**Background**

Our brand sells flying toys online to beginners aged 14 and over. We want a quadcopter with a live Wi-Fi camera that looks like a large professional camera aircraft. Parcels are handled roughly. Beginners crash, and most returns follow a broken part or a first flight that ended against a wall.

**Goals**

- 60,000 aircraft a year.
- Sold as a 510 mm aircraft: no more than 510 x 510 mm over everything when ready to fly, and under 210 mm high.
- 12 minutes of flight on one charge.
- Lift a payload of 100 g at the camera's place.
- The pilot can tell tail from nose in the air.
- The buyer changes the battery pack without tools, and replaces whatever usually breaks in a crash with one screwdriver.

**Constraints**

- Ready to fly with camera: at most 700 g.
- The largest item in the parcel fits within 340 x 340 x 120 mm.
- It flies on our stock pack: two lithium cells, 7.4 V, 2,000 mAh, 35 mm wide, 18.5 mm high and 85 to 87 mm long, with a polarised XT30 plug on a short lead.
- It carries our 720p camera module: board 18 x 28 mm, lens barrel 7.6 mm in diameter, 1.5 W at 5 V. Camera and leads stay at least 60 mm off the ground.
- It answers our 2.4 GHz handset.
- A tumble or rough landing puts up to 20 N on whichever part touches first. Nothing may break.
- Pushed against a flat wall with that force, the blades must not touch the wall.
- If a blade is blocked, all motors stop within 1 s.
- Used indoors and outdoors in dry air of 0 to 35 °C.

---

## What the rotors must lift

I budget 640 g for the aircraft. With 100 g of payload it weighs 0.74 × 9.81 = 7.3 N, or 1.8 N a rotor. The pack holds 7.4 × 2 = 14.8 Wh; with nine tenths of it used, 12 minutes allows 67 W. Efficiency decides the layout.

## Fitting four rotors into 510 mm

| Choice | Option | Result |
|---|---|---|
| Layout | Arms on the diagonals | 235 mm propellers fit: taken |
| | Arms fore, aft and sideways | Only about 190 mm fits; ideal hover power rises by 235/190, or 24% |
| Drive | Brushed motor, direct | 0.027 N m ÷ 1.73 mN m/A + 0.5 = 16 A; 16² × 0.33 Ω = 85 W of heat in each motor |
| | Brushed motor, geared 6:1 | 3.4 A and 4 W of heat: taken |
| | Brushless, direct | No gears or brushes, but a three-phase controller for each rotor |
| Guard | Full ring | Its inner half adds weight but meets no flat wall; neighbouring rings, 253 mm across on a 254.6 mm pitch, would also pass only 1.6 mm apart |
| | 110° arc | Covers both outward sides: taken |

The rotor axes stand 180 mm from the centre. Neighbouring propellers pass 19.6 mm apart. Diagonal pairs turn alike, so their torques cancel in hover.

## Turning motor speed into lift

A 10-tooth brass pinion drives a 60-tooth acetal gear of module 0.5 at 17.5 mm centres. The gear is 30.7 mm across and runs under a chromed trim that is 31.9 mm inside. A 66-tooth gear would be 33.7 mm and would not fit.

- **Torque:** the peak of 0.045 N m needs 0.045 ÷ (6 × 0.9) = 8.3 mN m, or 5.3 A. At 5,000 rpm that takes 7.2 V, only 0.2 V under the pack's 7.4 V. The drop in pack and leads at 21 A may use that up and has to be measured.
- **Lift:** I estimate 11.2 N in all at 7.4 V and 9.7 N at 6.8 V. That is 1.5 and 1.3 times the laden weight.
- **Bearings:** two 693 bearings, 17.6 mm apart between centres, sit in a carrier of glass-filled nylon. A clip under the lower one takes the lift.
- **Propeller:** it slides on the 3 mm shaft. A pegged collar and a cross pin drive it, and a threaded spinner clamps it by hand. One direction of rotation tends to unscrew a spinner, so an O-ring brakes it.

## Keeping blades off the wall

The guard's rim stands 9 mm outside the blade tips, so a flat wall meets the rim first unless the aircraft tilts toward it by more than about 30°. Polypropylene bends rather than cracks. The three spokes are 104 mm long. At 3.2 x 5 mm, one would buckle at about 11 N with pinned ends and 45 N with clamped ones. The 20 N case lies between these. With the rim free to ride up the wall, it would fold upward at only about 7 N. The spokes are therefore 4 mm wide and 7.5 mm deep: one alone bears 11 × 1.25³ × 1.5 = 32 N sideways, with pinned ends, and 7 × 1.25 × 1.5³ = 30 N upward, or about 28 N since it is shallower where it leaves the pod. The added depth and width cost 12 g on the aircraft. These sums take a spoke as straight, yet each climbs 23 mm from pod to rim. A push of 20 N therefore also bends a lone spoke with 20 × 23 = 460 N mm at its root, or about 26 MPa. Its bowing multiplies that by about 1 ÷ (1 − 20/28) = 3.5, and PP yields near 30 MPa. Upward, 20 N on the rim gives 20 × 104 = 2,080 N mm: about 118 MPa in one spoke, or 39 MPa if three share it evenly. Even where it reaches its full 7.5 mm depth, one spoke alone sees about 60 MPa. The spokes must be deeper, most of all at their roots. The same bending lifts the rim toward the blades. Whether the three spokes together hold it down is to be tested. The rim also lies 12 mm below the blades, so a shelf edge can still reach them.

## Landing and looking the part

Four legs hold the camera 71 mm off the floor, and its lead about 67 mm. They are open channels, which draw from a mould and stay light. With 20 N upward on one foot, the most loaded part of the shank, 32 mm inboard, sees about 10 MPa.

A dummy antenna dome on a raked stalk, 44 mm behind the centre, gives the professional look and marks the tail. It sets the height. Each arm has lamps behind a clear lens.

## A body that carries everything

One lower shell forms belly, arms, motor pods and battery bay, so no joint lies between the rotors. The upper shell closes the arms, and a separate cover closes each pod so that a drive can be reached alone. If a guard's rim takes 20 N upward, the open trough at the cover joint, 167 mm inboard, sees roughly 28 MPa.

Plastic must flow about 200 mm through 1.4 mm walls. Two leaders 2.6 mm thick help it from the belly toward the arms. I still expect a filling pressure near 100 MPa, which leaves the machine little in hand.

## Getting the pack in and out

The pack slides in from the tail, under the centre of lift, on two rails. A hinged door with a sprung latch needs no tool. Foam on the door presses an 86 mm pack forward by 1.2 mm of squeeze. The plug pair is joined outside and laid across the door, so nobody reaches into the bay.

## Boards and leads

The main board sits on four silicone dampers above the bay, which keeps rotor vibration from its inertial sensor. Each motor has a low-side transistor and a current shunt; a blocked rotor cuts all four after 0.5 s. Motor and lamp leads run inside the arms. The board's plugs differ by job, so none fits the socket of another job; the four motor plugs are alike and have to be matched to their arms. A comb on the deck keeps the pull of the power leads off the solder joints.

## Materials and processes at 60,000 a year

| Pieces | Material | Process and what it asks |
|---|---|---|
| Shells, pod covers, tail panel, door, deck, legs, dome, camera parts | ABS | Injection moulding: draft, even walls, leaning shut-offs at slots |
| Spinners | ABS | Moulded, then tapped M3 |
| Rotor trims | ABS | Moulded, chrome plated |
| Guards, propellers | PP | Moulded; propeller bores reamed |
| Arm and top lenses | PC | Moulded |
| Carriers, dome stalk | PA6-GF30 | Moulded; carriers with crush ribs in the bearing seats |
| Main gears, drive collars | Acetal | Moulded; gear bores reamed |
| Pinions | Brass C360 | Turned, hobbed |
| Rotor shafts | Stainless steel 420 | Headed, rolled, drilled, hardened, ground |
| Pack pad | Foam | Die cut |
| Main and lamp boards | FR4 | Etched, populated, soldered |

Motors, bearings, pack, camera module, switch, connectors, aerial, dampers, O-rings and fasteners are bought.

## Building and repairing it

Each drive is built aside: bearings and shaft go into the carrier, then the motor slides into mesh from below. Arm lenses, lamps and drives go into the lower shell, followed by deck, board, upper shell, covers and tail. Legs, guards, propellers and camera go on last from outside, so they can ship loose.

The buyer drives 18 screws: eight for legs, eight for guards and two for the camera. The propellers need no tool, but their cross pins and O-rings are small and easily lost. Motor leads are soldered. They have slack to lift a drive out, but changing a motor is a job for the service desk.

## Check against the brief

| Target | Verdict |
|---|---|
| 510 x 510 mm, under 210 mm high | Met: 189.5 mm high and 507.6 mm across. That leaves 510 − 507.6 = 2.4 mm for moulding and fitting, and mouldings this long vary by about 1 mm; rims 1 mm farther out would leave only 0.4 mm |
| Largest parcel item 340 x 340 x 120 mm | Met: about 299 x 299 x 96 mm. Packing against rough handling is still to be designed and drop-tested |
| 700 g | To be tested: 640 g estimated, before leads and the boards' components |
| 100 g payload | To be tested: lift estimated at 1.3 times the weight at 6.8 V |
| 12 minutes | Missed by estimate: hover takes 4 × 3.4 A × 5.4 V + 3 W = 76 W, so nine tenths of the pack lasts 10.5 minutes, and less with leads and payload. The aircraft must come down by at least 65 g, to 575 g: 73 W × (575 ÷ 640)^1.5 + 3 W = 65 W, or 12.3 minutes. Thinner legs give only part of that; where the rest is saved is open, and the time is to be tested in flight |
| Tail seen in the air | To be tested: the body hides the dome from below and all arms' lamps are alike, so the rear ones may need another colour |
| Tool-free pack change; repairs with one screwdriver | Met for pack, blades, guards and legs; a broken dome stalk means taking off the upper shell |
| Camera and leads 60 mm off the ground | Met: about 67 mm |
| 20 N on any part | Missed by estimate at the guards: 20 N upward on a rim bends the spokes past their yield. Other parts are to be tested. The dome's stalk sees about 42 MPa at a screw hole, and ABS yields near 40 MPa, so the stalk is moulded in the carriers' nylon, which bears about 100 MPa; the shell's roof under it needs its own test |
| Blades off a flat wall at 20 N | To be tested: one spoke alone is estimated to bear 28 N if it were straight, but it climbs 23 mm, so the push also bends it past its yield and lifts the rim toward the blades; deeper spokes come first |
| Motors stop within 1 s | To be tested: power is cut after 0.5 s, but nothing brakes the other propellers. If they run on for over 0.5 s, the cut must come sooner or the motors need braking |
| Stock pack and camera module | Met for fit: the bay is at least 36.2 mm wide and 20.8 mm high, and the camera's case is built round its board. The hold on an 85 mm pack is to be tested, as the foam is squeezed by only 0.2 mm; a thicker pad would grip it better |
| 2.4 GHz handset | To be tested |
| 60,000 a year | To be tested: the lower shell's filling pressure is the doubt, and a flow calculation must settle it before the mould is cut |
| 0 to 35 °C air | To be tested: near 0 °C the pack gives less and plain PP turns brittle, so guards and propellers need a tough copolymer grade. At 35 °C in flight the camera's board is estimated at 78 °C, just under the 80 °C that ABS bears for long. Streaming on the ground in still air may pass that after about eight minutes, so the main board cuts the camera's 5 V whenever the motors stop and after five minutes without take-off; the pause before it restarts on the ground, which must hold through a pack change too, is to be tested |

## Open points

Not yet in the model that follows:

- Weight of 575 g: release waits for it, as the brief sets the flight time
- Camera's pause before it restarts on the ground: release waits for its length, and for a way to keep it through a pack change
- Deeper spokes for the guards, most of all at the roots: release waits for them and for their weight
- Packing against rough handling: to be designed and drop-tested before release
- Propellers' run-down after the cut: to be worked out before release

design.py (build123d, millimetres) builds the pieces and their assembly, and ends with product, the parts list, where each made piece names the folder of its shop programs. Its other words: bodies: what moves as one, the first standing still; joins: how the copies of a body hold; joints: a tree, each at 0 in the pose drawn; after: joints that move first; holds_by: the pair that keeps a setting, or hand, or load; couples: gears, screws, belts and cables; cables: drawn only; order: each copy with the way it comes from, and how far; show: about six seconds of the product at work; comes_out: pulls right out; limbs: a latch, tab or flap that bends as part of its piece; yearly: how many are made in a year; spec: the ratings, loads, sizes and flows of such a product; drives: what moves each axis; tools: tool points with their payload; balances: it walks, flies, swims or balances. Part 1 of 3:

FILE: design.py
"""510 mm toy quadcopter with geared brushed motors and a Wi-Fi camera."""

from bisect import bisect
from functools import cache
from itertools import accumulate
from math import acos, cos, degrees, hypot, pi, radians, sin, sqrt, tan

from build123d import *


# Heights are measured from the seam between the shells; the nose points to -y.
# Along an arm, r runs out from the craft's centre and w across; pod pieces have their origin on the rotor axis.
SEAM = 127  # above the floor
ROTOR_R = 180  # half the motor diagonal
FRONT_ARMS, REAR_ARMS = (-45, -135), (135, 45)
ARMS = FRONT_ARMS + REAR_ARMS
WALL = 1.4
DRAFT = 1  # degrees
LEAN = 2.5  # degrees by which the skin leans in from the seam
SHUT_OFF = 3.5  # degrees by which an edge leans where the mould's halves shut on each other
CORNER_R, ROOT_R = 0.7, 0.4  # inside corners between walls, and at the roots of ribs and bosses
PLAY = 0.15  # between mouldings
UP, DOWN = 1, -1
ABOVE, BELOW = (Align.CENTER, Align.CENTER, Align.MIN), (Align.CENTER, Align.CENTER, Align.MAX)

# Fuselage: y; ridge z; crease x, z; shoulder x, z; half width at the seam; belly half width, z
RIDGE_HALF = 10.5
RIDGE_CROWN = 0.5
FUSELAGE = [
    (-86, 2.6, 13, 2.4, 15.9, 2.1, 16.3, 14.8, -1.8),
    (-80, 7.6, 13.2, 7, 17.3, 6, 18.4, 16.3, -9.5),
    (-70, 15.3, 13.8, 13.8, 20, 12, 22.6, 19.2, -20.5),
    (-56, 23.4, 15.3, 20.5, 24.3, 18.2, 31, 23.5, -29.5),
    (-42, 29.7, 16.2, 25.2, 28.6, 22.3, 37.5, 26.5, -31.8),
    (-27, 34.6, 17, 28.6, 33, 24, 41, 28, -32),
    (-8, 37.6, 18.8, 30, 36, 23, 42.5, 28.5, -32),
    (15, 38, 22, 29.5, 37.5, 22.5, 42.5, 28.5, -32),
    (45, 35, 26.8, 26, 35.8, 21, 39, 27.5, -32),
    (65, 31.2, 26.5, 22, 31.8, 17, 34, 26, -32),
    (84, 26.8, 22.5, 19.2, 27.2, 12, 30.5, 24, -32),
]
BELLY = -32
TAIL_Y = 68  # where the tail's face crosses the seam
TAIL_RAKE = 19.5  # degrees, overhanging
TAIL_HALF = 33.7  # just outside its widest point

POD_R, POD_TOP, POD_BOTTOM = 22, 22.3, -19

# Arms: r, half width, top, bottom, fullness above and below
ARM = [
    (107, 16.6, 17.3, -18, 2.2, 2.5),
    (125, 14.2, 15.2, -16, 2.2, 2.5),
    (139, 13.2, 14.4, -15, 2.2, 2.5),
    (147, 13.7, 15.4, -15, 2.2, 2.5),
    (155, 15.4, 18.6, -15.6, 2.2, 2.4),
    (165, 19, 23.2, -17.2, 2.15, 2.25),
    (172, 21.1, 27, -18.5, 2.05, 2.1),
    (178, 21.95, 28.4, -19, 2, 2),
    (ROTOR_R, POD_R, 28.5, POD_BOTTOM, 2, 2),
]
REAR_ROOT = [(26, 22, 21, -26, 2.2, 2.5), (42, 26, 23, -25, 2.2, 2.5), (57, 24.8, 22.6, -23.5, 2.2, 2.5), (75, 21.8, 21, -21.6, 2.2, 2.5), (89, 19.5, 19.4, -20, 2.2, 2.5)]
# The front arms flare into the nose: x, y of the seam on the nose side and on the flank, top, bottom, fullness toward the nose
FRONT_ROOT = [
    (13.5, -82.5, 28, 12, 21, -27, 1.4),
    (19.7, -77.8, 38, 3, 22.4, -26.5, 1.65),
    (25.2, -72.8, 46.5, -9, 23, -25.5, 1.9),
    (31.5, -70.8, 56, -21, 22.5, -24, 2.05),
    (39.8, -72.2, 66, -34.5, 21.2, -22, 2.15),
    (48.6, -76.8, 76.8, -49, 19.5, -20, 2.2),
]
COVER_FROM = 139  # r of the joint between upper shell and pod cover
BULGE_ENDS = (161, 177.5)  # r of the centres of its two round ends
BULGE = [(-4, 13.6, 16), (-13, 13, 15), (-22.5, 12, 11.4), (-24.7, 11.2, 10.2), (-25.5, 9.8, 8.8)]  # z, inner and outer radius

# Legs: z, inner r, outer r, half width
LEG_TOP = -27
LEG = [
    (LEG_TOP, 59.5, 86, 10.3),
    (-36, 63, 93, 9.8),
    (-45, 70, 100.5, 9.1),
    (-52, 80, 105.5, 8.3),
    (-60, 93, 111, 7.5),
    (-72, 106.5, 119, 6.8),
    (-90, 119.3, 129.7, 6.4),
    (-105, 128, 138.3, 6.2),
    (-119, 134.3, 146, 6.2),
    (-SEAM, 135.5, 150, 6.2),
]
FOOT = [(-116.5, 143.5, 5.2), (-119.5, 149.3, 8.3), (-122.5, 153.2, 11.3), (-125, 155, 13.5), (-SEAM, 155.4, 14.3)]  # z, outer r, half width
LEG_WALL, LEG_ROOF, SOLE_T = 1.6, 2.4, 1.3
LEG_STRIPE = (-36.5, -114.5, 11)  # raised along the back: from z, to z, width
LEG_SCREWS = [(66, 0), (77, 0)]
LEG_PLUG = (5, 1.8)  # diameter and height of the plug round each screw

# Propellers: radius, leading and trailing edge from the blade's axis, height of the chord's middle, blade angle, thickness
PROP_D = 235
BLADE = [
    (5, 3.5, -4.2, 32.5, 32, 2.8),
    (11, 6.6, -9, 32.7, 27, 2.6),
    (20, 10.1, -13.3, 33.1, 22, 2.3),
    (30, 12, -14.3, 33.5, 20, 2.1),
    (50, 10.9, -12.6, 33.9, 17.5, 1.8),
    (85, 8.5, -9.2, 34.7, 14, 1.4),
    (113, 6.5, -6.2, 35.4, 11, 1.1),
    (PROP_D / 2, 4.4, -5.4, 35.5, 10.5, 1),
]
BLADE_ANGLES = (134, 47, 46, 140)
SPIN = (-1, 1, -1, 1)  # 1: anticlockwise from above

HUB_D, HUB_Z = 15, (27, 37)
SLEEVE_D, SLEEVE_FROM = 9.4, 21
HUB_BORE, HUB_MOUTH = 3.07, 4  # propeller and main gear are reamed through and countersunk where they meet
HUB_HOLES = (4.3, 2.5, 6)  # circle radius, diameter, count; they core the hub and take the collar's pegs
HUB_FLOOR = 29.5  # of those holes
BLADE_BLEND = 1.2
COLLAR_D, COLLAR_STEP, COLLAR_TOP, COLLAR_BORE = 11, 40.3, 42, 3.2
RING_BORE, RING_CORD, RING_SQUEEZE = 8, 1.5, 0.28  # the O-ring on the collar brakes the spinner against unscrewing
PIN_D, PIN_L, PIN_Z = 1.5, 10, 39.4  # ISO 2338
PIN_HOLE_D, PIN_ROOM = 1.6, 0.4  # in the shaft, and under the pin in the collar
SPINNER_Z = (37.4, 54)

# Guards
GUARD_R = 125
GUARD_ARC = 55  # degrees each way
GUARD_BAR = (3, 5.6)  # wide, high
SPOKE = [(20.5, -3.2), (42, -0.3), (67, 3.8), (90, 8.8), (108, 14), (GUARD_R, 19.5)]  # radius, height
SPOKE_ROOT = 56  # degrees at which the outer spokes leave the strap
SPOKE_BLENDS = (6, 3.5)  # radii by which the middle spoke and the outer ones run into the rim
STRAP_ARC, STRAP_Z, STRAP_INNER = 64, (-6.5, -0.15), 19.7  # the strap lies flush in a notch of the lower shell
GUARD_SCREW = (11.8, 33)  # radius, degrees each way
GUARD_WALL, TONGUE_T, GUARD_BOSS_H = 2, 3.6, 6.2

# Mushroom
CAP_Y, CAP_Z, CAP_D, CAP_RISE = 44, 54.2, 45, 8.3  # CAP_Z: where it is widest
CAP_RIM_R, CAP_SKIRT = 4.8, 3.2
CAP_MOUTH_D = 40.4
STALK_W = 6.4
STALK = [(15, 39), (18.5, 42.5), (40.7, 54.2), (50.8, 54.2), (50.8, 50.4), (43.3, 50.4), (26.1, 39.5), (26.1, 37), (15, 37)]  # y, z of its side
STALK_FOOT = (19.5, 11, 13, 37, 40.2)  # y, width, length, seat z, top z
STALK_KEY = (3.4, 2)  # diameter, height
STALK_KEY_Y, STALK_SCREW_Y, CAP_SCREW_Y, CAP_KEY_Y = 16.8, 21.8, 47.5, 42.3
STALK_PAD, CAP_BOSS_D = 2.4, 5  # the shell under the stalk, and the boss in the cap

# Pod cover
WINDOWS = (38, 114)  # degrees each way from the arm's axis
WINDOW_ARC, WINDOW_Z, WINDOW_R = 41, (10, 14.2), 17.2
GILLS = [(160, 9.6), (155, 8.8), (150, 8.3)]  # r, w of the inner end
GILL_W, GILL_Z, GILL_SWEEP = 2.4, 7.3, 12
SPINE_W = 6.3  # the two lines along the top
THUMB_MARK = (146.5, 4.5, 3.4)  # r, half length, half width
COVER_SCREW, TRIM_SCREW = (-24, 0), (-10.3, 0)
COVER_SEAT, COVER_POST, TRIM_SEAT, TRIM_POST = 16.3, 15, 20.3, 19.1  # under each screw's head, and the top of its post
TRIM_R, TRIM_Z, TRIM_WALL = 17, (8.4, 13.8), 1
TRIM_PINS, TRIM_PIN_D, TRIM_PIN_Z = [(5, 8), (5, -8)], 1.9, (18, 20.3)
TRIM_NOTCH = (13.5, 59)  # inner radius and degrees at the top
TRIM_VENTS = (10.3, 4.6, (0, 100, 140, -100, -140))  # circle radius, diameter, degrees

# Lines and vents in the shells
LINE_W, LINE_DEPTH = 0.9, 0.35
FRONT_LINE = [(50, -79.5), (47, -72.5), (41.5, -62), (34.5, -51), (26, -39.5)]  # x, y
REAR_LINES = [[(56, 27), (61.5, 21), (70.7, 12.6)], [(70, 13), (103, 8.7), (141, SPINE_W)]]  # r, w; up the arm's side, and from that corner to the cover
VENTS, VENT_W, VENT_Z = (168.6, 173.8, 179), 2.9, (-21, -13.5)  # r of the slots in each side of the bulge
VENT_FROM = 11.3  # w of their inner ends
NOTCH, NOTCH_D, NOTCH_TOP = (150.6, -6), 4, -16  # r, w; in the inner end of each bulge, on one side
DIMPLE = (-79.7, -9.9, 4.4)  # y, z, diameter

# Lamps
LENS_R = 115
LENS = [(-5.8, 23.3, 7.4, 0), (-15.5, 23, 7.15, 5.7), (-18.3, 22, 6.7, 5.7), (-20.3, 17.5, 5.3, 5.7), (-21.5, 10.5, 3.2, 5.7), (-22, 5, 1.6, 5.7)]  # z, half length, half width, slope in degrees
LENS_WALL, LENS_SEAT, LENS_LUG_D = 1.2, -6.8, 5.6
FACET_PITCH, FACET_R, FACET_DEPTH = 1.8, 2.4, 0.25
LAMP_SCREWS = [(87.5, 0), (142.5, 0)]
LAMP_HOLES = [(r - LENS_R, w) for r, w in LAMP_SCREWS]  # from the lens's middle
LAMP_BOARD = (62, 8, 1)
LAMP_PADS = [(-20, 1.8), (-20, -1.8)]  # plus, minus, from the board's middle
LAMP_HOLE_D, LAMP_LEAD_HOLE = 2.2, 0.6
TOP_LENS_R, TOP_LENS, TOP_LENS_PROUD = 121.5, (13.4, 4.2), 1.2
TOP_LENS_SEAT, TOP_LENS_FLANGE = 10.5, 1.2

# Screws for plastics, 2 mm, and their bosses
SCREW_D, PILOT_D, CLEAR_D, HEAD_BORE_D = 2, 1.6, 2.3, 4.2
BOSS_D, WELL_D, PILOT_DEPTH = 4.4, 6.2, 7.3
SHELL_SEAT = -2  # under the heads of the screws that close the shells
ARM_SCREWS = [(91, 10), (91, -10), (133, 9.3), (133, -9.3)]
BODY_SCREWS = [(34, 0), (-34, 0), (14, -46), (-14, -46)]
LIP_SPAN, LIP_T, LIP_H = (97, 127), 0.9, 1.6
LIP_ANGLE, LIP_ARC = 78, 20  # round a pod

# Drive: spur stage 6:1
MODULE, PINION_TEETH, GEAR_TEETH, SHIFT = 0.5, 10, 60, 0.3
PINION_BACKLASH, GEAR_BACKLASH = 0.05, 0.1
CENTRES = MODULE * (PINION_TEETH + GEAR_TEETH) / 2
GEAR_Z, GEAR_HUB_D, GEAR_RIM_R, GEAR_WEB = (8.2, 12.2), 7.6, 12.6, 1.4
TOOTH_CHAMFER = 0.5  # leads the pinion into mesh from below
GEAR_HOLES = (8.2, 5.5, 5)  # circle radius, diameter, count
PINION_FROM, PINION_L, PINION_BORE = 8, 5, 2
PINION_D = 6  # its tips are topped, so that it passes the hole that centres the motor; contact ratio 1.3
MOTOR_D, MOTOR_FLATS, MOTOR_L, MOTOR_CAP, MOTOR_FACE = 20.4, 15.4, 27, 5, 6
MOTOR_SHAFT_D, MOTOR_SHAFT_L, MOTOR_BOSS_D, MOTOR_BOSS_H = 2, 7, 6.1, 1.6  # the pinion is pressed flush with the shaft's end
MOTOR_TAIL = (5, 1.5)  # diameter and height of the rear boss; the shaft ends flush in it, where an anvil backs it
MOTOR_KNURL = (2.03, 5)  # the shaft's end: diameter, length
MOTOR_SCREWS = [(0, 6.15), (0, -6.15)]  # M2
MOTOR_TAG_W, MOTOR_TAG_L = 5, 2.2  # solder tags, from the middle and long; a pip marks the one at +w
BEARING_BORE, BEARING_D, BEARING_W = 3, 8, 4  # 693ZZ
SEAT_FIT, SEAT_RIBS, SEAT_RIB_W = 0.08, 6, 0.6  # a seat is this much loose, and this much tight on its crush ribs
MOTOR_LEAD_D, LEAD_CLIPS, CLIP_THROAT = 1.3, [(-28.8, 2.6), (-28.8, -2.6)], 1  # on the carrier
TOWER_D, TOWER_Z = 11, (-14, 7.6)
CARRIER_SEAT, CARRIER_T, POCKET_WALL = -1, 1.6, 1.6
CARRIER_SCREWS = [(17.3, 0), (-16, 14.2), (-16, -14.2)]
SHAFT_D, SHAFT_Z, SHAFT_COLLAR_D, SHAFT_CHAMFER = 3, (-16.2, 48), 4.4, 0.3
THREAD_FROM, SHAFT_PITCH = 41.3, 0.5  # M3
CLIP_GROOVE_D, CLIP_D, CLIP_T = 2.3, 6, 0.6  # DIN 6799
END_PLAY = 0.2
KNURL_D, KNURL_Z = 3.25, (GEAR_Z[0], 18)  # straight knurl DIN 82 RAA 0.5, over its crests, which alone bite: the gear slides over the rest of the shaft

# Battery bay, tail panel and door
PACK = (35, 86, 18.5)
PULL_TAB = (14, 0.2, 14)  # a tape, folded down over the pack's rear end
BAY_HALF, BAY_T, BAY_FRONT = 18.1, 1.1, -34.5  # 36.4 wide and 20.8 high, for a pack that is 1 over size or has swollen by a tenth
BAY_MOUTH, BAY_FLARE, BAY_BLEND = 48, 10, 10  # from this y the walls open out by so many degrees, over this radius
PACK_Y, PACK_Z = BAY_FRONT + PACK[1] / 2, -26.2  # its middle, its underside
PACK_END = BAY_FRONT + PACK[1]
RAIL_X, RAIL_W, RAIL_END, RAIL_RAMP = 9, 1.2, 56, (7, 2.4)  # the ramp's length and fall
LEADER = (48, 7, 2.6)  # length, width and thickness of the two flow leaders in the bay's floor
DECK_Z, DECK_T, DECK_HALF, DECK_SPAN = -5.4, 1.4, 27.5, (-37, 42)
DECK_SLOT, DECK_SLOTS = (26, 5), range(-24, 31, 9)  # cooling slots: their size, and y
DECK_SCREWS = [(x, y) for x in (22.3, -22.3) for y in (-28, 27)]
PANEL_T = 2.3
TAIL_SCREWS = [(0, 20), (27, -20), (-27, -20)]  # x, z
TAIL_SEAT, TAIL_PILOT = 3, 7.6  # from the shells' end to the screw heads, and to the pilots' floor
DOOR_HALF, DOOR_Z, DOOR_CORNER, DOOR_T = 21.5, (-30.25, 2.2), 7, 2
HINGE_Z, HINGE_D, HINGE_PIN_L, HINGE_BOSS_D = -28.3, 3.4, 2.1, 6.2
GATE_ROOM, SOCKET_WALL = 0.8, 1  # beyond a pin's end, where the gate's vestige stands; the door's edges take its side play
DOOR_SWING, SILL_REACH = 132, 3.7  # open, the door lies on a sill that reaches so far from the hinge
STOP, STOP_Z, STOP_RIB, STOP_CELLS = (28, 9.4), -15.7, 1.2, 5  # a ribbed block on the door behind the pack: width and height, its middle
PAD, PAD_CORNER, PAD_SQUEEZE = (28, 8, 4), 1, 1.2  # foam on that block; it presses packs of 85 to 87 against the bay's front wall
LATCH_HALF, LATCH_L, LATCH_T, LATCH_GAP, LATCH_CATCH = 5, 16, 1.9, 3, 1.2
LATCH_PRESS = 7.5  # degrees; the barb sinks by 1.6
THUMB_R, THUMB_DEPTH = 8, 0.9  # the hollow in the panel over the latch

# Electrics
BOARD, BOARD_Y, BOARD_Z = (58, 62, 1.2), 12, 1.2
BOARD_HOLES = [(x, y) for x in (24, -24) for y in (26, -26)]  # from the board's middle, as are the sockets
DAMPER_D, DAMPER_NECK_D, DAMPER_BORE, DAMPER_FLANGE = 7.5, 5.2, 4, 1.6
POST_D, WASHER = 5.8, (2.7, 6, 0.5)  # under a damper, and ISO 7089 M2.5 on top of it
MOTOR_SOCKETS = [(22.5, -17.5), (-22.5, -17.5), (-22.5, 17.5), (22.5, 17.5)]  # JST VH, in the order of ARMS
LAMP_SOCKETS = [(24, -8.5), (-24, -8.5), (-24, 8.5), (24, 8.5)]  # JST PH
SWITCH_SOCKET, FEED_SOCKET = (24, 0), (-24, 0)  # JST XH, and JST ZH for the camera's 5 V: no plug fits the socket of another job
VH = (8.5, 7.9, 9.4, 3.96, 1.7)  # across, along, high, pitch, hole
XH = (5.75, 7.4, 7, 2.5, 1)
PH = (4.5, 5.9, 6, 2, 0.75)
ZH = (3.5, 4.5, 4.5, 1.5, 0.7)
PLUG_PROUD, KEY_W = 2.6, 1.4
CAMERA_GRIP = 8  # of the camera's plug, below the belly
XT30 = (10.2, 5.2, 5)  # Amass XT30U, the pair for flying leads: wide, high, pitch
XT30_SOCKET_L, XT30_NOSE, XT30_GRIP, XT30_CUPS = 10, 5.5, 6, (3, 3)  # its sleeved solder cups: diameter, length
POWER_PADS, POWER_HOLE, POWER_LEAD_D = (0, 23), 2, 2  # where the socket's leads are soldered in
COMB, COMB_Y, COMB_LEAD_Z, COMB_FOOT = (13, 1.6, 15.5), 45.3, 8.9, 51  # on the deck; it pinches those leads and keeps their pull off the board
AERIAL_PAD, AERIAL_D, AERIAL_L = (0, -27.5), 0.7, 31  # a quarter wave at 2.4 GHz
BELLY_FITTINGS = [(24.5, 10), (-24.5, 10)]  # power switch, camera socket
EAR_PITCH, EAR_T, EAR_Z = 15, 0.6, -24.6
SWITCH_TRAVEL = 3

# Camera
CAMERA_HALF, CAMERA_SPAN, CAMERA_CORNER = 12, (-23, 15), 3.5
CAMERA_Z = (-56.2, -43.5, -40.5)  # bottom, joint, top
CAMERA_WALL = 1.2
EYE_Z, EYE_D, EYE_Y = -50.8, 7.6, -30
MODULE_Z, CASE_SEAT = -48, -49.4  # underside of the camera's board, and under the heads of its screws
CASE_SCREWS = [(0, -10), (0, 8)]
LID_SCREWS = [(6, -2), (-6, -2)]
CAMERA_VENT_W, CAMERA_VENT_X = 4.8, 6.6  # cooling slots in the case's floor and in the lid
CAMERA_VENTS = [(-12, 14, (1, -1)), (-1, 9, (0,)), (6, 10, (1, -1))]  # y, length and sides of each row
MOUNT_SCREWS = [(23.6, -8), (-23.6, -8)]  # outside the bay, where no screw can reach the pack
MOUNT_PLATE, MOUNT_T, MOUNT_EAR_W, MOUNT_RIBS = (20, 24), 1.6, 7, (-13, 5)
SPRUE_ROOM = 6  # a hole in the mount over the shell's sprue mark
CAMERA_LEADS, LEAD_PINCH = [(-14, 2), (-1, 1.5)], 0.1  # y and diameter of aerial and lead, which the lid pinches in their notches


def polar(radius, angle):
    return radius * cos(radians(angle)), radius * sin(radians(angle))


def faired(rows, stations):
    """The rows at the given values of their first column, on curves that never overshoot them."""
    steps = [b[0] - a[0] for a, b in zip(rows, rows[1:])]
    rates = [[(v - u) / h for u, v in zip(a, b)] for a, b, h in zip(rows, rows[1:], steps)]
    slopes = [rates[0], *([2 * p * q / (p + q) if p * q > 0 else 0 for p, q in zip(a, b)] for a, b in zip(rates, rates[1:])), rates[-1]]
    out = []
    for station in stations:
        k = sum((station - row[0]) / steps[0] > 0 for row in rows[1:-1])
        t, h = (station - rows[k][0]) / steps[k], steps[k]
        out.append([(1 + 2 * t) * (1 - t) ** 2 * a + t * (1 - t) ** 2 * h * p + t * t * (3 - 2 * t) * b + t * t * (t - 1) * h * q for a, b, p, q in zip(rows[k], rows[k + 1], slopes[k], slopes[k + 1])])
    return out


def spaced(first, last, count):
    return [first + (last - first) * k / (count - 1) for k in range(count)]


def arch(a, b, rise, fullness, lean=LEAN, count=14):
    """Points of an arch from a to b that stands out by the vector rise, and one more beyond each end. fullness (at a, at b): 2 is an ellipse."""
    middle, half = (a + b) / 2, (a - b) / 2
    narrowing = tan(radians(lean)) * rise.length / half.length
    fine = []
    for turn in spaced(0, pi, 241):
        power = 2 / fullness[turn > pi / 2]
        height = abs(sin(turn)) ** power
        fine.append(middle + half * ((1 - narrowing * height) * abs(cos(turn)) ** power * (1 if turn < pi / 2 else -1)) + rise * height)
    run = [0, *accumulate((q - p).length for p, q in zip(fine, fine[1:]))]
    spots = [(bisect(run, s) - 1, s) for s in spaced(0, run[-1], count + 1)[1:-1]]
    inner = [fine[i] + (fine[i + 1] - fine[i]) * ((s - run[i]) / (run[i + 1] - run[i])) for i, s in spots]
    step = run[-1] / count / rise.length
    return [a + (half * narrowing - rise) * step, a, *inner, b, b - (half * narrowing + rise) * step]


def inset(sections, depth):
    """The sections of the surface that lies depth under the given one; each stays in its plane."""
    out = []
    for i, points in enumerate(sections):
        before, after = sections[max(i - 1, 0)], sections[min(i + 1, len(sections) - 1)]
        plane = (points[len(points) // 2] - points[0]).cross(points[-1] - points[0]).normalized()
        normals = [plane.cross(q - p).normalized() for p, q in zip(points, points[1:])]
        moved = []
        for j, point in enumerate(points):
            m, n = normals[max(j - 1, 0)], normals[min(j, len(normals) - 1)]
            along = after[j] - before[j]
            slope = along.dot((m + n).normalized()) / along.dot(plane)
            moved.append(point + (m + n) * (depth * min(hypot(1, slope), 2.6) / (1 + m.dot(n))))
        out.append(moved)
    return out


def outline(points, corners=()):
    """A closed wire through the points, smooth between its corners."""
    marks = [0, *corners, len(points) - 1]
    runs = [points[i : j + 1] for i, j in zip(marks, marks[1:])]
    edges = [Edge.make_line(*run) if len(run) == 2 else Edge.make_spline(run, parameters=list(range(len(run)))) for run in runs]
    return Wire([*edges, Edge.make_line(points[-1], points[0])])


def lofted(sections, corners=()):
    return Solid.make_loft([outline(points, corners) for points in sections])


def slab(low, high, size=900):
    return Solid.make_box(size, size, abs(high - low), Plane((-size / 2, -size / 2, min(low, high))))


def tail_y(z):
    return TAIL_Y + z * tan(radians(TAIL_RAKE))


def behind_tail(offset=0, half=60):
    """All that lies behind the tail's face."""
    side = Wire.make_polygon([(-half, y, z) for y, z in ((tail_y(-60) + offset, -60), (260, -60), (260, 60), (tail_y(60) + offset, 60))])
    return Solid.extrude(Face(side), (2 * half, 0, 0))


@cache
def fuselage(side, depth=0):
    """The fuselage above or below the seam, depth under its skin; it runs on past the tail."""
    sections = []
    stations = [FUSELAGE[0][0], *spaced(FUSELAGE[0][0] + 4, -40, 8), *spaced(-32, FUSELAGE[-1][0], 12)]
    for y, ridge, crease_x, crease_z, shoulder_x, shoulder_z, half, belly_x, belly_z in faired(FUSELAGE, stations):
        if side == UP:
            flare = (half - shoulder_x) / shoulder_z
            right = [(half + 4 * flare, -4), (shoulder_x, shoulder_z), (crease_x, crease_z), (RIDGE_HALF, ridge), (0, ridge + RIDGE_CROWN)]
        else:
            bilge = [(belly_x + (half - belly_x) * (1 - t**3.2) ** 0.5 * (1 - 0.25 * t), belly_z * t) for t in (0, 0.25, 0.5, 0.72, 0.9, 1)]
            right = [(half + 0.3, 5), *bilge, (0, belly_z)]
        sections.append([Vector(x, y, z) for x, z in right] + [Vector(-x, y, z) for x, z in right[-2::-1]])
    sections = inset(sections, depth)
    body = lofted(sections, (1, 2, 3, 5, 6, 7) if side == UP else (6, 8))
    keep = Solid.make_box(200, 300, 60, Plane((-100, FUSELAGE[0][0] + depth - (depth <= 0), 0 if side == UP else -60)))
    return (body & keep).solid()


def arm_row(r):
    return faired(REAR_ROOT + ARM, [r])[0]


def arm_section(r, side):
    _, half, top, bottom, above, below = arm_row(r)
    fullness = above if side == UP else below
    return arch(Vector(r, -half), Vector(r, half), Vector(0, 0, top if side == UP else bottom), (fullness, fullness))


ARM_STATIONS = [*spaced(97, 139, 7), *spaced(143, 175, 9), 178, ROTOR_R]


@cache
def arm(front, side, depth=0, start=0, end=ROTOR_R):
    """An arm along +x above or below the seam, depth under its skin, between two radii; the nose is on a front arm's -y side."""
    if front:
        sections = []
        for _, ax, ay, bx, by, top, bottom, fullness in faired([(k, *row) for k, row in enumerate(FRONT_ROOT)], spaced(0, len(FRONT_ROOT) - 1, 11)):
            a, b = (Vector(x, y).rotate(Axis.Z, -FRONT_ARMS[0]) for x, y in ((ax, ay), (bx, by)))
            extra = 0 if side == UP else 0.3
            sections.append(arch(a, b, Vector(0, 0, top if side == UP else bottom), (fullness + extra, 2.2 + extra)))
    else:
        sections = [arm_section(r, side) for r in spaced(REAR_ROOT[0][0], REAR_ROOT[-1][0], 9)]
    sections = inset(sections + [arm_section(r, side) for r in ARM_STATIONS], depth)
    body = lofted(sections)
    keep = Solid.make_box(end - start + (end == ROTOR_R), 200, 60, Plane((start, -100, 0 if side == UP else -60)))
    return (body & keep).solid()


@cache
def pod_end(side, depth=0):
    """The round outer half of a pod, on an arm along +x."""
    face = arm(False, side, depth).faces().sort_by(Axis.X)[-1]
    half = (face & Solid.make_box(10, 50, 120, Plane((ROTOR_R - 5, -50, -60)))).face()
    return Solid.revolve(half, 180, Axis((ROTOR_R, 0, 0), (0, 0, 1)))


def egg(z, inner, outer):
    """The outline round the bulge's two round ends."""
    near, far = BULGE_ENDS
    turn = degrees(acos((inner - outer) / (far - near)))
    a = [Vector(near, 0, z) + Vector(*polar(inner, t)) for t in (turn, 180, -turn)]
    b = [Vector(far, 0, z) + Vector(*polar(outer, t)) for t in (-turn, 0, turn)]
    return Wire([Edge.make_three_point_arc(*a), Edge.make_line(a[2], b[0]), Edge.make_three_point_arc(*b), Edge.make_line(b[2], a[0])])


def bulge(depth=0):
    """The motor's bulge under a pod, on an arm along +x."""
    rows = BULGE if depth == 0 else faired(BULGE, [BULGE[0][0] + depth, BULGE[1][0] + 0.3, BULGE[2][0] + 0.5, BULGE[-1][0] + depth])
    return Solid.make_loft([egg(z, inner - depth, outer - depth) for z, inner, outer in rows], ruled=True)


def paired(shape, angle):
    """A shape on the arm at that angle, and its mirror image on the other side."""
    turned = Rot(0, 0, angle) * shape
    return [turned, turned.mirror(Plane.YZ)]


def leg_section(z, inner, outer, half, fullness=2.6):
    """A leg's outline at one height: an arch that opens toward the craft's centre."""
    return arch(Vector(inner, -half, z), Vector(inner, half, z), Vector(outer - inner, 0, 0), (fullness, fullness), lean=4)[1:-1]


def leg_loft(rows, count, fullness, depth=0):
    """A leg's shank or foot, depth under its skin; it runs on through the leg's open side."""
    sections = inset([leg_section(*row, fullness) for row in faired(rows, spaced(rows[0][0], rows[-1][0], count))], depth)
    reach = Vector(-1.5 - depth, 0, 0)
    return lofted([[points[0] + reach, *points, points[-1] + reach] for points in sections], (1, len(sections[0])))


def blade_section(r, lead, trail, z, angle, thick, hand):
    """A cambered aerofoil with round edges, from the trailing edge over the back and home along the face."""
    chord, points = lead - trail, []
    for turn in spaced(0, 2 * pi, 17)[:-1]:
        u = -cos(turn)
        w = (lead + trail) / 2 + u * chord / 2
        swell = abs(sin(turn)) ** 0.6 * (1 if turn < pi else -1) * (1 + 0.2 * u)
        points.append(Vector(r, hand * w, z + u * chord / 2 * tan(radians(angle)) + 0.03 * chord * (1 - u * u) + swell * thick / 2))
    return points


BLADE_STATIONS = [5, 8, 11, 15, 20, 25, 30, 38, 50, 62, 74, 86, 98, 107, 113, 115.5, PROP_D / 2]


def blade(hand):
    sections = [blade_section(*row, hand) for row in faired(BLADE, BLADE_STATIONS)]
    return Solid.make_loft([Wire([Edge.make_spline(points, periodic=True, parameters=list(range(len(points) + 1)))]) for points in sections])


def bosses(places, d, root, tip, mode=Mode.ADD, draft=0.6):
    """Round bosses or core pins from root to tip, d across at the tip."""
    big = d / 2 + abs(tip - root) * tan(radians(draft))
    with Locations(*[(x, y, (root + tip) / 2) for x, y in places]):
        Cone(*((big, d / 2) if tip > root else (d / 2, big)), abs(tip - root), mode=mode)


def holes(places, d, start, end):
    with Locations(*[(x, y, (start + end) / 2) for x, y in places]):
        Cylinder(d / 2, abs(end - start), mode=Mode.SUBTRACT)


def pilots(places, mouth, floor, mode=Mode.SUBTRACT):
    """Cored holes for screws that form their own thread; they have their size halfway down."""
    bosses(places, PILOT_D - abs(floor - mouth) * tan(radians(0.6)), mouth, floor, mode)


def round_roots(room, below=SEAM):
    """Rounds the roots of the bosses or ribs that were last set into a room, but for what lies on the seam."""
    fillet([edge for edge in room.edges(Select.NEW) if edge.center().Z < below and abs(edge.center().Z) > PLAY], ROOT_R)


def drafted(sketch, root, tip, mode=Mode.ADD, draft=DRAFT):
    """Extrudes a plan view from the height root, where it has its size, to tip."""
    faces = [Pos(0, 0, root) * face for face in sketch.faces()]
    faces = [face if face.normal_at().Z * (tip - root) > 0 else -face for face in faces]
    extrude(faces, amount=abs(tip - root), taper=draft, mode=mode)


def across(points, half, mode=Mode.ADD):
    """Extrudes a side view to both sides."""
    with BuildSketch(Plane.YZ, mode=Mode.PRIVATE) as side:
        Polygon(*points, align=None)
    extrude(side.sketch, amount=half, both=True, mode=mode)


def plan(shape, *sizes, at=((0, 0),), **words):
    """A plan view of one shape at several places."""
    with BuildSketch(mode=Mode.PRIVATE) as view:
        with Locations(*at):
            shape(*sizes, **words)
    return view.sketch


def sector(inner, outer, arc, z=0):
    a, b = ([Vector(*polar(radius, t), z) for t in (-arc / 2, 0, arc / 2)] for radius in (inner, outer))
    return Wire([Edge.make_three_point_arc(*a), Edge.make_line(a[2], b[2]), Edge.make_three_point_arc(*b[::-1]), Edge.make_line(b[0], a[0])])


def score(points, top=40):
    """The cutter for a line on the skin, along a curve in the plan view."""
    curve = Edge.make_spline([Vector(x, y, -1) for x, y in points])
    sides = [[curve @ t + (curve % t).cross(Vector(0, 0, way * LINE_W / 2)) for t in spaced(0, 1, 25)] for way in (1, -1)]
    rim = Wire([Edge.make_spline(sides[0]), Edge.make_line(sides[0][-1], sides[1][-1]), Edge.make_spline(sides[1][::-1]), Edge.make_line(sides[1][0], sides[0][0])])
    return Solid.extrude(Face(rim), (0, 0, top))


def on_pod(places):
    """Places round the rotor axis, as places on the arm."""
    return [(ROTOR_R + x, y) for x, y in places]


def on_arms(places):
    """Places on an arm along +x, as places on all four arms."""
    return [tuple(Vector(place).rotate(Axis.Z, angle))[:2] for place in places for angle in ARMS]


def ears(places):
    return [(x, y + way * EAR_PITCH / 2) for x, y in places for way in (1, -1)]


GUARD_SCREWS = [polar(GUARD_SCREW[0], way * GUARD_SCREW[1]) for way in (1, -1)]
GUARD_SEAT = STRAP_Z[0] - GUARD_WALL


# ---- Shells. Each is its outside less its room.


def arm_end(way):
    """What lies beyond the joint of shell and cover (way 1), or before it (-1)."""
    return Pos(COVER_FROM - way * PLAY / 2, 0, 0) * Rot(0, -way * 0.6, 0) * Pos(way * 100, 0, 0) * Solid.make_box(200, 200, 200, Plane((-100, -100, -100)))


def tail_blocks(side):
    """The blocks that take the tail panel's screws; they run out to the shell's roof or floor."""
    with BuildPart() as blocks:
        for x, z in TAIL_SCREWS:
            if z * side > 0:
                drafted(plan(Rectangle, 4.4, 2 * TAIL_PILOT + 2, at=[(x, tail_y(z))]), 36 * side, z - 2.2 * side, draft=0.6)
    return blocks.part


def tail_pilots(side):
    return [Solid.make_cone(PILOT_D / 2 - 0.04, PILOT_D / 2 + 0.09, 12, Plane((x, tail_y(z) - TAIL_PILOT, z), z_dir=(0, 1, 0))) for x, z in TAIL_SCREWS if z * side > 0]


def upper_arm(front):
    if front:
        lines = [Rot(0, 0, -FRONT_ARMS[0]) * score(FRONT_LINE)]
    else:
        runs = [[score([(r, way * w) for r, w in line]) for line in REAR_LINES] for way in (1, -1)]
        lines = [rise.fuse(run) for rise, run in runs]
    with BuildPart() as limb:
        add(arm(front, UP) - arm_end(1))
        add([line - arm(front, UP, LINE_DEPTH) for line in lines], mode=Mode.SUBTRACT)
        drafted(plan(SlotOverall, TOP_LENS[0] + 0.4, TOP_LENS[1] + 0.4, at=[(TOP_LENS_R, 0)], rotation=90), 18, TOP_LENS_SEAT - 0.5, Mode.SUBTRACT)
    return limb.part


def upper_arm_room(front):
    with BuildPart() as fittings:
        bosses(ARM_SCREWS, BOSS_D, 24, 0)
        drafted(plan(Rectangle, 1.5, 9, at=[(r, w + 5.5 * (1 if w > 0 else -1)) for r, w in ARM_SCREWS]), 24, 2.5, draft=0.6)  # ties to the wall
        pilots(ARM_SCREWS, 0, PILOT_DEPTH)
        drafted(plan(SlotOverall, TOP_LENS[0] + 3.4, TOP_LENS[1] + 3.4, at=[(TOP_LENS_R, 0)], rotation=90), 20, TOP_LENS_SEAT)  # lens seat
    with BuildPart() as room:
        add(arm(front, UP, WALL, 0, COVER_FROM + 3))
        add(fittings.part, mode=Mode.SUBTRACT)
    return room.part


@cache
def upper_outside():
    y, width, length, seat, _ = STALK_FOOT
    with BuildPart() as shell:
        add(fuselage(UP) - behind_tail())
        drafted(plan(RectangleRounded, width + 0.5, length + 0.5, 2.2, at=[(0, y)]), 40, seat, Mode.SUBTRACT)  # seat of the mushroom
        bosses([(0, STALK_KEY_Y)], STALK_KEY[0], seat, seat + STALK_KEY[1])  # its key
        holes([(0, STALK_SCREW_Y)], CLEAR_D, seat - STALK_PAD - 1, seat + 1)
        add(paired(upper_arm(True), FRONT_ARMS[0]) + paired(upper_arm(False), REAR_ARMS[1]))
    return shell.part


@cache
def upper_room():
    y, width, length, seat, _ = STALK_FOOT
    with BuildPart() as room:
        add(fuselage(UP, WALL))
        creases = room.edges().filter_by(lambda edge: edge.length > 100 and edge.center().Z > WALL)
        fillet(creases.sort_by(Axis.Z)[:2], WALL)  # inside the shoulders
        add(paired(upper_arm_room(True), FRONT_ARMS[0]) + paired(upper_arm_room(False), REAR_ARMS[1]))
        with BuildPart(mode=Mode.SUBTRACT):
            bosses(BODY_SCREWS, BOSS_D - 0.4, 34, 0, draft=0.5)
            drafted(plan(RectangleRounded, width + 3, length + 3, 3, at=[(0, y)]), 40, seat - STALK_PAD)
        round_roots(room)
        pilots(BODY_SCREWS, 0, PILOT_DEPTH, Mode.ADD)
        add(tail_blocks(UP), mode=Mode.SUBTRACT)
    return room.part


@cache
def make_upper_shell():
    with BuildPart() as shell:
        add(upper_outside())
        add([upper_room(), *tail_pilots(UP)], mode=Mode.SUBTRACT)
    return shell.part


def leg_pad(depth=0):
    """The pad under an arm's root that the leg stands against."""
    z, inner, outer, half = LEG[0]
    rows = [(z + depth, 0.1 - depth), (z + 14 + depth, 0.8 - depth)]
    return Solid.make_loft([outline(leg_section(height, inner - more, outer + more, half + more)) for height, more in rows], ruled=True)


def arm_lips(outer, low, high):
    """Two straight lengths of lip along an arm's sides; outer is how far they reach past the wall's inner face."""
    inner = -0.45 - LIP_T
    levels = []
    for z in (low, high):
        near, far = ([Vector(r - way * z * 0.02, arm_row(r)[1] - WALL + w, z) for w in (inner + z * tan(radians(DRAFT)), outer)] for r, way in zip(LIP_SPAN, (-1, 1)))
        levels.append(Wire.make_polygon(near + far[::-1]))
    lip = Solid.make_loft(levels, ruled=True)
    return [lip, lip.mirror(Plane.XZ)]


def pod_lips(outer, low, high):
    """Two arcs of the lip round a pod."""
    inner = POD_R - WALL - 0.25 - LIP_T
    with BuildSketch(Plane.XZ, mode=Mode.PRIVATE) as section:
        Polygon((inner + low * tan(radians(DRAFT)), low), (outer, low), (outer, high), (inner + high * tan(radians(DRAFT)), high), align=None)
    arc = Solid.revolve(section.sketch.face(), LIP_ARC, Axis.Z)
    return [Pos(ROTOR_R, 0, 0) * Rot(0, 0, way * LIP_ANGLE - LIP_ARC / 2) * arc for way in (1, -1)]


def lower_arm(front):
    with BuildPart() as limb:
        add([arm(front, DOWN), pod_end(DOWN)])
        add(bulge())
        add(arm_lips(-0.45, 0, LIP_H) + pod_lips(POD_R - WALL - 0.25, 0, LIP_H))  # lips that locate the upper shell and the cover
        with BuildPart(mode=Mode.SUBTRACT):
            drafted(plan(Ellipse, LENS[0][1] + PLAY, LENS[0][2] + PLAY, at=[(LENS_R, 0)]), -24, -10, draft=0)  # lens
            bosses(ARM_SCREWS, HEAD_BORE_D, -24, SHELL_SEAT)
            bosses(ARM_SCREWS, CLEAR_D, SHELL_SEAT, 1)
            bosses(on_pod(GUARD_SCREWS), HEAD_BORE_D, -26, GUARD_SEAT)
            bosses(on_pod(GUARD_SCREWS), CLEAR_D, GUARD_SEAT, STRAP_Z[0] + 1)
            drafted(plan(SlotOverall, 12, VENT_W + 0.4, at=[(r, way * (VENT_FROM + 6)) for r in VENTS for way in (1, -1)], rotation=90), -27, VENT_Z[1], draft=0.8)
    return limb.part


def lower_arm_room(front):
    with BuildPart() as hollows:
        add(bulge(WALL))
        fillet(hollows.edges().group_by(Axis.Z)[0], CORNER_R)
        add(leg_pad(WALL))
        pad = hollows.solids().sort_by(Axis.X)[0]
        fillet(pad.edges() - pad.edges().group_by(Axis.Z)[-1], CORNER_R)
    with BuildPart() as fittings:
        bosses(on_pod(GUARD_SCREWS), WELL_D, -26, STRAP_Z[0])
        bosses(on_pod(CARRIER_SCREWS), BOSS_D - 0.2, -18, CARRIER_SEAT)
        drafted(plan(Rectangle, 1.6, 6, at=[(r, w * 1.28) for r, w in on_pod(CARRIER_SCREWS[1:])]), -18, CARRIER_SEAT - 0.5, draft=0.6)  # ties to the wall
        drafted(plan(Rectangle, 6, 1.6, at=[(ROTOR_R + POD_R - 1, 0)]), -18, STRAP_Z[0] - 0.5, draft=0.6)
        pilots(on_pod(CARRIER_SCREWS), CARRIER_SEAT, CARRIER_SEAT - PILOT_DEPTH)
        add(arm_lips(3, -14, 0) + pod_lips(POD_R + 1, -10, 0))  # ledges that carry the lips
    with BuildPart() as room:
        add([arm(front, DOWN, WALL), pod_end(DOWN, WALL)])
        add(hollows.solids())
        with BuildPart(mode=Mode.SUBTRACT):
            bosses(ARM_SCREWS, WELL_D, -24, 0)
            bosses(LEG_SCREWS, LEG_PLUG[0] + 2.4, LEG_TOP, LEG_TOP + LEG_PLUG[1] + 1.3)
            bosses(LAMP_SCREWS, BOSS_D - 0.2, LEG_TOP, LENS_SEAT)
        round_roots(room)
        bosses(LEG_SCREWS, BOSS_D, LEG_TOP, LEG_TOP + 8, Mode.SUBTRACT)
        round_roots(room)
        pilots(LAMP_SCREWS, LENS_SEAT, LENS_SEAT - 6.6, Mode.ADD)
        drafted(plan(RectangleRounded, VENT_W, 4.4, 0.8, at=[(r, way * (VENT_FROM - 0.4)) for r in VENTS for way in (1, -1)]), VENT_Z[1] + 1, VENT_Z[0], draft=SHUT_OFF)  # these open the slots
        add(Pos(ROTOR_R, 0, 0) * Solid.make_loft([sector(16, 25, 2 * STRAP_ARC + 0.8, STRAP_Z[0]), sector(16, 25.5, 2 * STRAP_ARC + 2.9, 0)], ruled=True))  # notch for the guard
        add(fittings.part, mode=Mode.SUBTRACT)
    return room.part


@cache
def lower_outside():
    y, z, d = DIMPLE
    with BuildPart() as shell:
        add(fuselage(DOWN))
        add(paired(lower_arm(True), FRONT_ARMS[0]) + paired(lower_arm(False), REAR_ARMS[1]))
        fillet([edge for edge in shell.edges(Select.NEW) if edge.center().Z < -WALL], CORNER_R)  # the arms' roots
        add(paired(leg_pad(), FRONT_ARMS[0]) + paired(leg_pad(), REAR_ARMS[1]))
        add(behind_tail(half=TAIL_HALF), mode=Mode.SUBTRACT)
        with Locations((0, y - 5.5 * cos(radians(40)), z - 5.5 * sin(radians(40)))):
            Sphere(hypot(5.5, d / 2), mode=Mode.SUBTRACT)  # dimple in the chin
        with BuildPart(mode=Mode.SUBTRACT):
            bosses(BODY_SCREWS, HEAD_BORE_D, BELLY - 1, SHELL_SEAT, draft=0.5)
            bosses(BODY_SCREWS, CLEAR_D, SHELL_SEAT, 1)
            bosses(on_arms(LEG_SCREWS), LEG_PLUG[0] + PLAY, LEG_TOP - 1, LEG_TOP + LEG_PLUG[1] + 0.1)
            bosses(on_arms([NOTCH]), NOTCH_D, -27, NOTCH_TOP)
            drafted(plan(RectangleRounded, 4, 4 + SWITCH_TRAVEL, 0.6, at=BELLY_FITTINGS[:1]), BELLY - 1, BELLY + 2, draft=0)
            drafted(plan(RectangleRounded, PH[0] + 0.6, PH[1] + 0.6, 0.4, at=BELLY_FITTINGS[1:]), BELLY - 1, BELLY + 2, draft=0)
        pilots(on_arms(LEG_SCREWS), LEG_TOP, LEG_TOP + 8.5)
        pilots(MOUNT_SCREWS, BELLY - 1, BELLY + PILOT_DEPTH)
    return shell.part


def bay_outline(more, rear):
    """The bay's plan view, so much larger all round; it runs out through the tail's face."""
    half = BAY_HALF + more
    side = [(half, BAY_FRONT - more), (half, BAY_MOUTH), (half + (rear - BAY_MOUTH) * tan(radians(BAY_FLARE)), rear)]
    with BuildSketch(mode=Mode.PRIVATE) as view:
        Polygon(*side, *[(-x, y) for x, y in side[::-1]], align=None)
        fillet(view.vertices().group_by(Axis.Y)[1], BAY_BLEND)
        fillet(view.vertices().group_by(Axis.Y)[0], CORNER_R + more)
    return view.sketch


def rails():
    """The two rails under the pack; their rear ends are ramps."""
    run, fall = RAIL_RAMP
    with BuildPart() as pair:
        drafted(plan(Rectangle, RAIL_W, RAIL_END - BAY_FRONT + 1, at=[(way * RAIL_X, (RAIL_END + BAY_FRONT - 1) / 2) for way in (1, -1)]), BELLY, PACK_Z)
        across([(RAIL_END - run, PACK_Z), (RAIL_END, PACK_Z - fall), (RAIL_END, PACK_Z)], BAY_HALF, Mode.SUBTRACT)
    return pair.part


@cache
def lower_room():
    with BuildPart() as bay:
        drafted(bay_outline(BAY_T + 0.5, TAIL_Y), BELLY, DECK_Z, draft=0.55)
        drafted(bay_outline(0.25, 85), DECK_Z, BELLY, Mode.SUBTRACT, draft=0.55)
        bosses(BODY_SCREWS, WELL_D, BELLY, 0, draft=0.5)
        bosses(MOUNT_SCREWS, BOSS_D - 0.2, BELLY, BELLY + PILOT_DEPTH + 1)
        bosses(ears(BELLY_FITTINGS), BOSS_D - 0.2, BELLY, EAR_Z)
    with BuildPart() as fittings:
        for angle in FRONT_ARMS:  # flow leaders, from the sprue toward the arms
            drafted(plan(Rectangle, *LEADER[:2], rotation=angle), BELLY, BELLY + LEADER[2])
        bosses(DECK_SCREWS, BOSS_D - 0.4, BELLY, DECK_Z, draft=0.5)
        drafted(plan(Rectangle, 2.2, 1.5, at=[((BAY_HALF + 1.7) * (1 if x > 0 else -1), y) for x, y in DECK_SCREWS]), BELLY, DECK_Z - 0.5, draft=0.55)  # ties to the wall's outside
        pilots(DECK_SCREWS, DECK_Z, DECK_Z - PILOT_DEPTH)
        add(tail_blocks(DOWN))
        drafted(plan(Rectangle, 7, 6, at=[(way * (DOOR_HALF + 1), tail_y(HINGE_Z) + 1.2) for way in (1, -1)]), BELLY, HINGE_Z + 2)  # these shut the door's pins in
    with BuildPart() as room:
        add([fuselage(DOWN, WALL), *paired(lower_arm_room(True), FRONT_ARMS[0]), *paired(lower_arm_room(False), REAR_ARMS[1])])
        add(bay.part, mode=Mode.SUBTRACT)
        round_roots(room)
        add(rails(), mode=Mode.SUBTRACT)
        round_roots(room, below=BELLY + WALL + ROOT_R)
        pilots(ears(BELLY_FITTINGS), EAR_Z, BELLY + WALL, Mode.ADD)
        add(fittings.part, mode=Mode.SUBTRACT)
    return room.part


@cache
def make_lower_shell():
    with BuildPart() as shell:
        add(lower_outside())
        add([lower_room(), *tail_pilots(DOWN)], mode=Mode.SUBTRACT)
    return shell.part


WINDOW_ANGLES = [way * angle for angle in WINDOWS for way in (1, -1)]
TO_POD = Pos(-ROTOR_R, 0, 0)


@cache
def cover_outside():
    lines = [score([(COVER_FROM - 1, way * SPINE_W), (153, way * SPINE_W), (167, way * (SPINE_W + 0.7))]) for way in (1, -1)]
    lines.append(Solid.extrude(Pos(THUMB_MARK[0], 0, 0) * Face(Wire.make_ellipse(*THUMB_MARK[1:])), (0, 0, 30)))
    marks = [TO_POD * (line - arm(False, UP, LINE_DEPTH)) for line in lines]
    window = Solid.make_loft([sector(WINDOW_R + 0.1, 25, WINDOW_ARC, WINDOW_Z[0]), sector(WINDOW_R - 0.3, 25, WINDOW_ARC + 4, POD_TOP)], ruled=True)
    with BuildPart() as cover:
        add([TO_POD * (arm(False, UP) - arm_end(-1)), TO_POD * pod_end(UP)])
        add(marks, mode=Mode.SUBTRACT)
        add(slab(POD_TOP, 40), mode=Mode.SUBTRACT)
        add([Rot(0, 0, angle) * window for angle in WINDOW_ANGLES], mode=Mode.SUBTRACT)
        for way in (1, -1):
            x, y = polar(6, way * (90 + GILL_SWEEP))
            drafted(plan(SlotOverall, 12, GILL_W + 0.4, at=[(r - ROTOR_R + x, way * w + y) for r, w in GILLS], rotation=way * (90 + GILL_SWEEP)), POD_TOP, GILL_Z, Mode.SUBTRACT)
        holes([(0, 0)], SLEEVE_D + 1.4, POD_TOP - 2, POD_TOP)
        for place, seat in ((COVER_SCREW, COVER_SEAT), (TRIM_SCREW, TRIM_SEAT)):
            bosses([place], HEAD_BORE_D, POD_TOP + 1, seat, Mode.SUBTRACT)
            holes([place], CLEAR_D, seat - 2, seat)
    return cover.part

@cache
def cover_room():
    lintel = Solid.make_loft([sector(WINDOW_R - 1, 25, WINDOW_ARC + 8, WINDOW_Z[1]), sector(WINDOW_R - 1.4, 25, WINDOW_ARC + 12, POD_TOP)], ruled=True)
    with BuildPart() as fittings:
        add([Rot(0, 0, angle) * lintel for angle in WINDOW_ANGLES])
        bosses([COVER_SCREW], WELL_D, POD_TOP, COVER_POST)
        bosses([TRIM_SCREW], WELL_D, POD_TOP, TRIM_POST)
        bosses(TRIM_PINS, 4, POD_TOP, TRIM_PIN_Z[0])
        holes(TRIM_PINS, TRIM_PIN_D + 0.2, TRIM_PIN_Z[0], POD_TOP - WALL)
        add(slab(POD_TOP - WALL, 40))
    with BuildPart() as room:
        add([TO_POD * arm(False, UP, WALL, COVER_FROM - 3), TO_POD * pod_end(UP, WALL)])
        add(fittings.part, mode=Mode.SUBTRACT)
    return room.part


def make_pod_cover():
    with BuildPart() as cover:
        add(cover_outside())
        add(cover_room(), mode=Mode.SUBTRACT)
    return cover.part


# ---- Legs, guards, lenses and the mushroom


def side_view(wire, half):
    """A leg's side view, extruded to both sides."""
    return Solid.extrude(Face(Pos(0, -half, 0) * wire), (0, 2 * half, 0))


def leg_front(half=20):
    """All that lies before a leg's open side."""
    edge = [Vector(inner, 0, z) for z, inner, _, _ in faired(LEG, spaced(LEG_TOP, -SEAM, 24))]
    corners = [Vector(x, 0, z) for x, z in ((edge[-1].X + 1, -170), (20, -170), (20, 0), (edge[0].X - 1, 0))]
    return side_view(Wire([Edge.make_spline(edge), *Wire.make_polygon([edge[-1], *corners, edge[0]], close=False).edges()]), half)


def leg_roof(r):
    """The underside of a leg's top wall."""
    return LEG_TOP - LEG_ROOF - (r - LEG[0][1]) * tan(radians(0.7))


def between_roof_and_sole(roof, sole, sole_draft):
    heel = LEG[-1][1]
    floor = lambda r: sole + (r - heel) * tan(radians(sole_draft))
    return side_view(Wire.make_polygon([(r, 0, level(r)) for r, level in ((50, roof), (160, roof), (160, floor), (50, floor))]), 20)


FOOT_ROWS = [(z, faired(LEG, [z])[0][1], outer, half) for z, outer, half in FOOT]


@cache
def leg_outside():
    top, bottom, width = LEG_STRIPE
    band = Solid.extrude(Plane.YZ * plan(SlotOverall, top - bottom, width, at=[(0, (top + bottom) / 2)], rotation=90).face(), (160, 0, 0))
    stripe = (leg_loft(LEG[1:-1], 15, 2.6, -0.4) & band) - leg_loft(LEG[1:-1], 13, 2.6, 0.6)
    with BuildPart() as leg:
        add([leg_loft(LEG[:-1], 20, 2.6), leg_loft(FOOT_ROWS, 8, 2.2)])
        add(stripe)
        add(leg_front(), mode=Mode.SUBTRACT)
        add(between_roof_and_sole(lambda r: 0, -SEAM, 0.7), mode=Mode.INTERSECT)
        bosses(LEG_SCREWS, LEG_PLUG[0], LEG_TOP, LEG_TOP + LEG_PLUG[1])
        holes(LEG_SCREWS, CLEAR_D, LEG_TOP - 2 * LEG_WALL, LEG_TOP + LEG_PLUG[1])
    return leg.part


@cache
def leg_room():
    """The channel in a leg and the hollow in its foot."""
    shank = leg_loft(LEG[:-1], 18, 2.6, LEG_WALL)
    foot = leg_loft([(z - 0.9, *rest) for z, *rest in FOOT_ROWS], 7, 2.2, 0.8)
    with BuildPart() as room:
        add([shank, foot])
        add(between_roof_and_sole(leg_roof, SOLE_T - SEAM, 1.2), mode=Mode.INTERSECT)
        ends = room.faces().sort_by(Axis.Z)
        fillet([face.edges().sort_by(SortBy.LENGTH)[-1] for face in (ends[0], ends[-1])], CORNER_R)
    return room.part


def make_leg():
    with BuildPart() as leg:
        add(leg_outside())
        add(leg_room(), mode=Mode.SUBTRACT)
    return leg.part


def spoke_z(radius):
    return faired(SPOKE, [radius])[0][1]


def bar_section(place, heading, wide, high):
    """A guard's bar: a rounded oblong that tapers up and down from its middle."""
    across = Vector(heading.Y, -heading.X).normalized() * (wide / 2)
    quarter = [(0, 1), (0.6, 0.9), (0.9, 0.55)]
    half = [*quarter, (1, 0), *[(u, -v) for u, v in quarter[:0:-1]]]
    points = [place + across * (way * u) + Vector(0, 0, way * v * high / 2) for way in (1, -1) for u, v in half]
    return Wire([Edge.make_spline(points, periodic=True, parameters=list(range(len(points) + 1)))])


def spoke(root, tip):
    a, b = Vector(*polar(SPOKE[0][0], root)), Vector(*polar(GUARD_R - 0.2, tip))
    places = [a + (b - a) * t for t in spaced(0, 1, 12)]
    sizes = faired([(0, 5, 5.4), (0.15, 4.25, 7.5), (0.85, 4, 7.5), (1, 4, GUARD_BAR[1] - 0.6)], spaced(0, 1, 12))  # wide, high; shallower under the pod cover's edge and at the rim
    return Solid.make_loft([bar_section(p + Vector(0, 0, spoke_z(p.length)), b - a, wide, high) for p, (_, wide, high) in zip(places, sizes)])


def spoke_blend(radius, ways):
    """Where a spoke along +x widens into the rim, toward one side or both."""
    rim = GUARD_R - GUARD_BAR[0] / 2
    sections = []
    for r in spaced(rim - radius - 0.5, rim + 1, 9):
        run = min(max(r - rim + radius, 0), 0.97 * radius)
        left, right = (1.7 + (radius - sqrt(radius**2 - run**2)) * (way in ways) for way in (1, -1))
        sections.append(bar_section(Vector(r, (left - right) / 2, spoke_z(r)), Vector(1, 0), left + right, GUARD_BAR[1] - 1))
    return Solid.make_loft(sections, ruled=True)


def make_guard():
    rim_z = SPOKE[-1][1]
    low, high = STRAP_Z
    with BuildSketch(Plane.XZ) as strap:
        Polygon((STRAP_INNER, low), (POD_R - 1.1, low), (POD_R + 0.1, SPOKE[0][1]), (POD_R - 0.1, high), (STRAP_INNER + 0.15, high), align=None)
    with BuildSketch(Plane.XZ) as barrel:  # where an outer spoke meets the rim
        with BuildLine():
            top = GUARD_BAR[1] / 2 + 0.15
            side = Spline((1, -top), (1.9, -0.6 * top), (2.15, 0), (1.9, 0.6 * top), (1, top))
            Polyline(side @ 1, (0, top), (0, -top), side @ 0)
        make_face()
    knuckle = Solid.revolve(barrel.sketch.face(), 360, Axis.Z)
    rim = Face(bar_section(Vector(GUARD_R, 0, rim_z), Vector(0, 1), *GUARD_BAR))
    with BuildPart() as guard:
        revolve(strap.sketch)
        add(Solid.make_loft([sector(10, 30, 2 * STRAP_ARC, low - 1), sector(10, 30, 2 * STRAP_ARC - 1.2, high + 1)], ruled=True), mode=Mode.INTERSECT)
        add(Rot(0, 0, -GUARD_ARC) * Solid.revolve(rim, 2 * GUARD_ARC, Axis.Z))
        with BuildSketch(Plane.XY.offset(low)):  # tongues that reach into the pod
            for x, y in GUARD_SCREWS:
                SlotCenterPoint((x + POD_R / 2, y), (x, y), BOSS_D + 1)
            Circle(STRAP_INNER + 0.6, mode=Mode.INTERSECT)
        extrude(amount=TONGUE_T, taper=DRAFT)
        bosses(GUARD_SCREWS, BOSS_D, low, low + GUARD_BOSS_H)
        pilots(GUARD_SCREWS, low + GUARD_BOSS_H, low)
        add([Pos(*polar(GUARD_R - 0.4, way * GUARD_ARC), rim_z) * knuckle for way in (1, -1)])
        for way in (1, 0, -1):
            add(spoke(way * SPOKE_ROOT, way * GUARD_ARC))
            add(Rot(0, 0, way * GUARD_ARC) * spoke_blend(SPOKE_BLENDS[abs(way)], [-way] if way else [1, -1]))
    return guard.part


def lens_body(depth=0):
    rows = faired([(k, *row) for k, row in enumerate(LENS[1:])], spaced(0, len(LENS) - 2 - (depth > 0.5) * 0.6, 7))
    ring = lambda z, a, b, slope: Pos(0, 0, z) * Rot(0, -slope, 0) * Wire.make_ellipse(a, b)
    rings = [ring(z + 1.1 * depth * min(k / 2, 1), a - depth, b - depth * (1 - k / 9), slope) for k, z, a, b, slope in rows]
    z, a, b, slope = LENS[0]
    return Solid.make_loft(rings).fuse(Solid.make_loft([ring(z, a - depth, b - depth, slope), rings[0]], ruled=True))
